We need our own KF50 centering ring: the loose, reusable seal that goes between two standard small vacuum flanges (ISO 2861, DN 50). Labs and pump service people open these joints weekly and buy the rings by the bag. Plan on 20,000 a year. I'd like to make one for about $2.50, cleaned and ready to bag. We're a seal maker with rubber presses and injection machines, die cutting, lathes, mills, ovens and a wash line. Outside firms can cast, stamp, plate and supply metal or plastic stock.

The flanges are fixed. Each has a flat front face 75 mm across, with a recess 52.2 mm in diameter and 2.5 mm deep around a 50 mm pipe bore. The usual clamps need the closed faces 3.9 mm apart, give or take 0.1. A wing nut done up hard can put 20 kN on the joint, and that mustn't ruin the seal. Nothing may stick out past the flange faces. The two recesses must line up within 0.5 mm, and nothing may stand more than 0.5 mm into the pipe bore.

It has to work down to 1e-6 mbar, and a short helium spray test should read under 1e-8 mbar l/s. People vent with nitrogen, so it must also hold 0.2 bar above atmosphere. Gases are air, nitrogen, argon, helium and water vapour. Temperature is -20 to 70 °C, including a gentle bake, and the joints sit for years in room air near motors that make ozone. It should survive 50 openings, come out of the bag as one item that doesn't fall apart, and let the user replace whatever wears by hand, with a size any seal dealer stocks.

# The design

## What the joint asks for

The ring has three jobs: line up two flanges, seal between them, and set how far they close. The load cases are:

- **Clamp:** 20 kN axially. Air adds little: on a sealing circle of about 61 mm, 0.1 MPa × π/4 × 61² = 292 N.
- **Vacuum:** air pushes the seal towards the pipe.
- **Venting:** 0.2 bar pushes it outwards.

The clamp load is the large one and depends on the user's hand. It must not decide how hard the rubber is squeezed.

## Where the force goes and what holds the rubber

| Option | Result |
|---|---|
| All-rubber ring with moulded lips | No hard stop, so the wing nut sets the gap. Loses |
| Rubber ring inside an outer metal ring | Nothing supports the rubber from within. Vacuum puts 0.1 × 3.9 × 30.5 / 19.3 = 0.62 MPa of hoop compression in a 5 mm cord. At a modulus of about 5 MPa and without friction, that is 12%, or 7 mm on the diameter. Loses |
| Soft metal seal | Takes a permanent set at each closing, which does not suit 50 openings. Loses |
| Rubber ring around an inner metal carrier | The metal stops the flanges and backs the rubber under vacuum. Chosen |

The carrier has a T-shaped wall: a thin sleeve for centring and a rib at mid-height for the stop. It is symmetric, so it cannot be fitted upside down.

## Carrying 20 kN through the rib

The rib is 3.9 ±0.05 mm thick, inside the clamp's ±0.1. Its solid part, between the flange recess and the root of the seat, runs from diameter 52.2 to 56 mm. That is 323 mm², so the stress is 20,000 / 323 = 62 MPa.

Acetal yields at about that stress and would creep. Aluminium 6061-T6 yields at about 240 MPa. Stainless steel would also do, but the same shape weighs 22 g against 7.5 g and cuts more slowly. The cost aim and the mild gases decide for aluminium.

Vacuum hardly loads the carrier: 0.1 × 3.9 × 30.5 / 16.7 mm² of section = 0.7 MPa.

## Lining up the pipes

The lips are 52 mm outside, +0/-0.1, which leaves 0.2 to 0.3 mm of play on the diameter in each recess. Each lip stands (8 - 3.9) / 2 = 2.05 mm high and stays 0.45 mm off the recess floor, so the flanges land on the rib, not on the ends of the lips.

The bore is 50 mm, like the pipe, which leaves a 1 mm wall. Chamfers of 0.2 mm lead the lips in. The radius at each lip's foot is only 0.1 mm, to keep within the radial play.

## Choosing the cord

With 3.9 mm fixed, the cord sets the squeeze. I aim for 15 to 30% at the limits. The cords below have a 55 mm bore and are stretched onto the carrier.

| Free cord | Fitted cord | Squeeze |
|---|---|---|
| 4 mm | 3.97 mm | 2%: lost in the tolerances |
| 5 mm | 4.96 mm | 21% |
| 6 mm | 5.95 mm | 34%: over the limit and harder to close |

The 5 mm cord wins. It stands 0.53 mm proud of each stop face, so rubber meets both flanges before metal does. With the cord at ±0.13, the free bore at ±0.52 and the rib and root at ±0.05, the squeeze runs from about 18 to 25%. A 55 × 5 O-ring is the ISO 2861 size for DN 50, so a dealer's ring serves as a spare.

## Keeping the two together in the bag

On a plain cylindrical rim, only friction would keep the rubber from rolling off sideways. I hollow the rim to the cord's 2.5 mm radius. The root is 56 mm in diameter and the rim 57.2 mm, so the seat is 0.6 mm deep.

The O-ring sits stretched by 1/55 = 1.8% and must reach 2.2/55 = 4% to leave. Fingers can do that. The root has a straight land 0.6 mm wide, on which its diameter is gauged. About 0.3 mm of metal is left on each side of the seat, including a 0.1 mm edge radius for the rubber to slide over.

The O-ring is drawn at its free size, so it overlaps the seat by 0.5 mm a side. Fitted, it measures 56 + 2 × 4.96 = 65.9 mm across.

## Rubber for room air and a gentle bake

Nitrile seals as well but ages faster in ozone, and the outer half of this ring always faces the room. Fluoroelastomer costs more, and its common grades are near their cold limit at -20 °C. Chloroprene (CR) at 70 Shore A covers -30 to 100 °C and suits the listed gases.

## Making 20,000 a year

| Piece | Material | Process | What it asks of the shape |
|---|---|---|---|
| Carrier ring | Aluminium 6061-T6, bare | Turned from tube in one grip, parted off, washed for vacuum | Lips, stop faces, seat and bore cut together so they run true; no pockets that hold coolant |
| O-ring | CR rubber, black | Pressed in a two-plate mould, deflashed frozen, post-cured, washed | Plates part at mid-height, on the inner and outer equators, clear of both sealing crowns |

A casting would still need turning on every working face, and its pores would outgas. Tube of 60 mm outside and 48 mm inside has 64% less section than solid 60 mm bar, which helps the cost. The seat and stop faces are turned to Ra 0.8. I leave the metal bare because an anodised skin holds water.

Injection moulding the rubber would leave a gate scar; pressing a preform leaves none. We could buy the O-ring, but moulding it keeps the compound, flash and cleaning in our hands. The tube is the only bought metal.

## Putting it together

1. Lay the clean carrier on either lip.
2. Hook the O-ring into the seat on one side and stretch the rest over the rim until it snaps in.
3. Check that it is untwisted and seated all round.
4. Leak-test samples between reference flanges, then bag.

## Check against the brief

| Target | Verdict |
|---|---|
| Faces 3.9 ±0.1 mm apart | Met once both flanges sit flat on the rib: 3.85 to 3.95 |
| 20 kN clamp load | Met: 62 MPa against about 240 |
| Inside the 75 mm faces | Met: 65.9 mm fitted, about 68 mm squeezed |
| Recesses aligned within 0.5 mm | Met: 0.3 mm from play, 0.4 with the general run-out tolerance |
| At most 0.5 mm into the pipe | Met with nothing to spare: 0.15 bore tolerance + 0.15 play + 0.1 run-out each for bore and upper lip = 0.5 mm |
| 1e-6 mbar; helium under 1e-8 mbar l/s | To be tested |
| 0.2 bar over atmosphere | To be tested |
| -20 to 70 °C, listed gases, ozone | Material range covers the temperatures and gases; ageing to be tested |
| 50 openings | To be tested; the stop limits the squeeze each time |
| One item, worn part replaced by hand | Met by the snap (4% stretch, about 3% with the loosest O-ring) and the stock 55 × 5 size |
| About $2.50 | Not costed; aluminium, tube stock and one grip serve it. The post-cure adds an oven step. Tube price and the lathe, press and oven times at 20,000 a year must be worked out before release |

Weak spots that remain:

- **Overpressure.** Only friction and the O-ring's own tension hold it in. At 0.2 bar, ignoring friction, its stretch would rise from 1.8% to about 2.5%. At 1 bar the stretch would be about 12%, which brings the O-ring near the edge of the flanges. Higher pressure needs an outer support ring.
- **Trapped gas.** The metal contact does not seal, so the small space behind the O-ring pumps out slowly through it. If that spoils the 1e-6 mbar test, the rib needs a vent notch.
- **Foot radius.** At the largest lip it just clears a sharp recess edge when centred. An off-centre flange can ride on it, too far from its partner, until the clamp draws it straight. Whether the clamp always does so is open: trial closings must show it, or the foot needs an undercut instead of the radius.
- **Soft metal.** Dropped carriers can bend a lip or dent a stop face, and then must be scrapped.
- **Chemistry.** Halogen etch gases and alkalis need other materials.

design.py (build123d, millimetres) builds the pieces and their assembly, and ends with product, the parts list, where each made piece names the folder of its shop programs. Its other words: joins: how the copies of a body hold; order: each copy with the way it comes from, and how far; part_of: the larger machine; yearly: how many are made in a year; spec: the ratings, loads, sizes and flows of such a product; tolerances: datums, sizes and fits that matter, by piece.

FILE: design.py
"""KF50 centering ring: a turned aluminium carrier with a moulded O-ring stretched round its rib."""
from math import sqrt

from build123d import *


# Carrier ring
LIP_D = 52           # ISO 2861 DN 50: enters the flange's recess of 52.2 x 2.5
LIP_UNDER = 0.1      # the lips' tolerance, all of it below the size
RIB_T = 3.9          # ISO 2861: the stop between the flange faces, at 21% squeeze
RIB_D = 57.2
BORE_D = 50
HEIGHT = 8           # the lower lip mirrors the upper one
SEAT_D = 56          # root of the seat: stretches the O-ring's bore by 0.8 to 2.9%
ROOT_W = 0.6         # the root is a straight land, on which it is gauged
FIT_TOL = 0.05       # plus or minus, on the seat's root and on the rib
FIT_RA = 0.8         # micrometres, on the seat and the stop faces
CHAMFER = 0.2        # on the lips, inside and outside
FOOT_R = 0.1         # at the foot of each lip: within its play in the flange's recess
EDGE_R = 0.1         # on the rib's edges, over which the O-ring is stretched

# O-ring: the size of ISO 2861 DN 50, held to ISO 3601-1 class B
ORING_ID = 55        # free bore, +-0.52
CORD_D = 5           # free cord, +-0.13

CORD_CENTRE = (ORING_ID + CORD_D) / 2
OVERALL_D = ORING_ID + 2 * CORD_D
SEAT_R = CORD_D / 2  # the seat cradles the cord
SEAT_CENTRE = SEAT_D / 2 + sqrt(SEAT_R**2 - (ROOT_W / 2)**2)
CELSIUS = [-30, 100]  # what chloroprene rubber bears


def make_carrier_ring():
    """A sleeve with a rib round its middle, whose rim is hollowed to seat the O-ring."""
    with BuildPart() as carrier:
        with BuildSketch(Plane.XZ) as section:
            with Locations((BORE_D / 2, 0)):
                Rectangle((LIP_D - BORE_D) / 2, HEIGHT, align=(Align.MIN, Align.CENTER))
                chamfer(section.vertices(), CHAMFER)
                Rectangle((RIB_D - BORE_D) / 2, RIB_T, align=(Align.MIN, Align.CENTER))
            lip_feet = section.vertices().group_by(Axis.X)[-2].sort_by(Axis.Y)[1:3]
            fillet(lip_feet, FOOT_R)
            rib_edges = section.vertices().group_by(Axis.X)[-1]
            fillet(rib_edges, EDGE_R)
        revolve(axis=Axis.Z)
        with BuildSketch(Plane.XZ):
            with Locations((SEAT_CENTRE, 0)):
                Circle(SEAT_R)
            split(bisect_by=Plane.YZ.offset(SEAT_D / 2))
        revolve(axis=Axis.Z, mode=Mode.SUBTRACT)
    return carrier.part


def make_o_ring():
    """As moulded, so drawn 0.5 into the seat that it grips; stretched on, it is 65.9 across."""
    with BuildPart() as o_ring:
        Torus(CORD_CENTRE, CORD_D / 2)
    return o_ring.part


if __name__ == "__main__":
    assembly = Compound(children=[
        Location((0, 0, HEIGHT / 2)) * make_carrier_ring(),  # Carrier ring-1
        Location((0, 0, HEIGHT / 2)) * make_o_ring(),  # O-ring-1
    ])

product = {
    "name": "KF50 aluminium centering ring",
    "yearly": 20000,
    "part_of": "KF50 vacuum flange joint",
    "pieces": {
        # Left bare: an anodised skin would hold water and outgas.
        "Carrier ring": {"folder": "carrier_ring", "material": "aluminium 6061-T6", "finish": "aluminium"},
        # The seal maker's own moulding: 70 Shore A; surface, offset and flash to ISO 3601-3 grade S.
        "O-ring": {"folder": "o_ring", "material": "rubber CR", "finish": "black rubber"},
    },
    # The O-ring stretches over the rib's edge, snaps into the seat and stays by its own tension.
    "joins": [["O-ring-1", "Carrier ring-1", "snap"]],
    "order": [
        {"put": ["Carrier ring-1"]},
        {"put": ["O-ring-1"], "from": [0, 0, 1], "travel": HEIGHT},
    ],
    "tolerances": {
        "Carrier ring": {
            "general": "ISO 2768-mK",
            "datums": [[(LIP_D + RIB_D) / 4, 0, -RIB_T / 2], [LIP_D / 2, 0, -(RIB_T + HEIGHT) / 4]],
            "features": [
                *[{"at": [LIP_D / 2, 0, side * (RIB_T + HEIGHT) / 4], "size": [-LIP_UNDER, 0]} for side in (-1, 1)],
                {"at": [(LIP_D + RIB_D) / 4, 0, RIB_T / 2], "place": FIT_TOL, "ra": FIT_RA},
                {"at": [SEAT_D / 2, 0, 0], "size": [-FIT_TOL, FIT_TOL], "ra": FIT_RA},
                {"at": [RIB_D / 2, 0, RIB_T / 2 - 2 * EDGE_R], "size": [-FIT_TOL, FIT_TOL]},
            ],
        },
    },
    "spec": {
        "mates": [
            ["Carrier ring-1", "KF50 ring", [0, 0, (HEIGHT + side * RIB_T) / 2], [0, 0, side]] for side in (-1, 1)
        ],
        "vacuum": ["Carrier ring-1", "O-ring-1"],
        "wetted": ["Carrier ring-1", "O-ring-1"],
        "meets": ["air", "N2", "Ar", "He", "water vapour"],
        "mbar": 1e-7,
        "bar": 0.3,
        "bake_c": 80,
        "range_c": CELSIUS,
        "celsius": CELSIUS,
        "size": [OVERALL_D, OVERALL_D, HEIGHT],
        "grams": 12.7,
    },
}
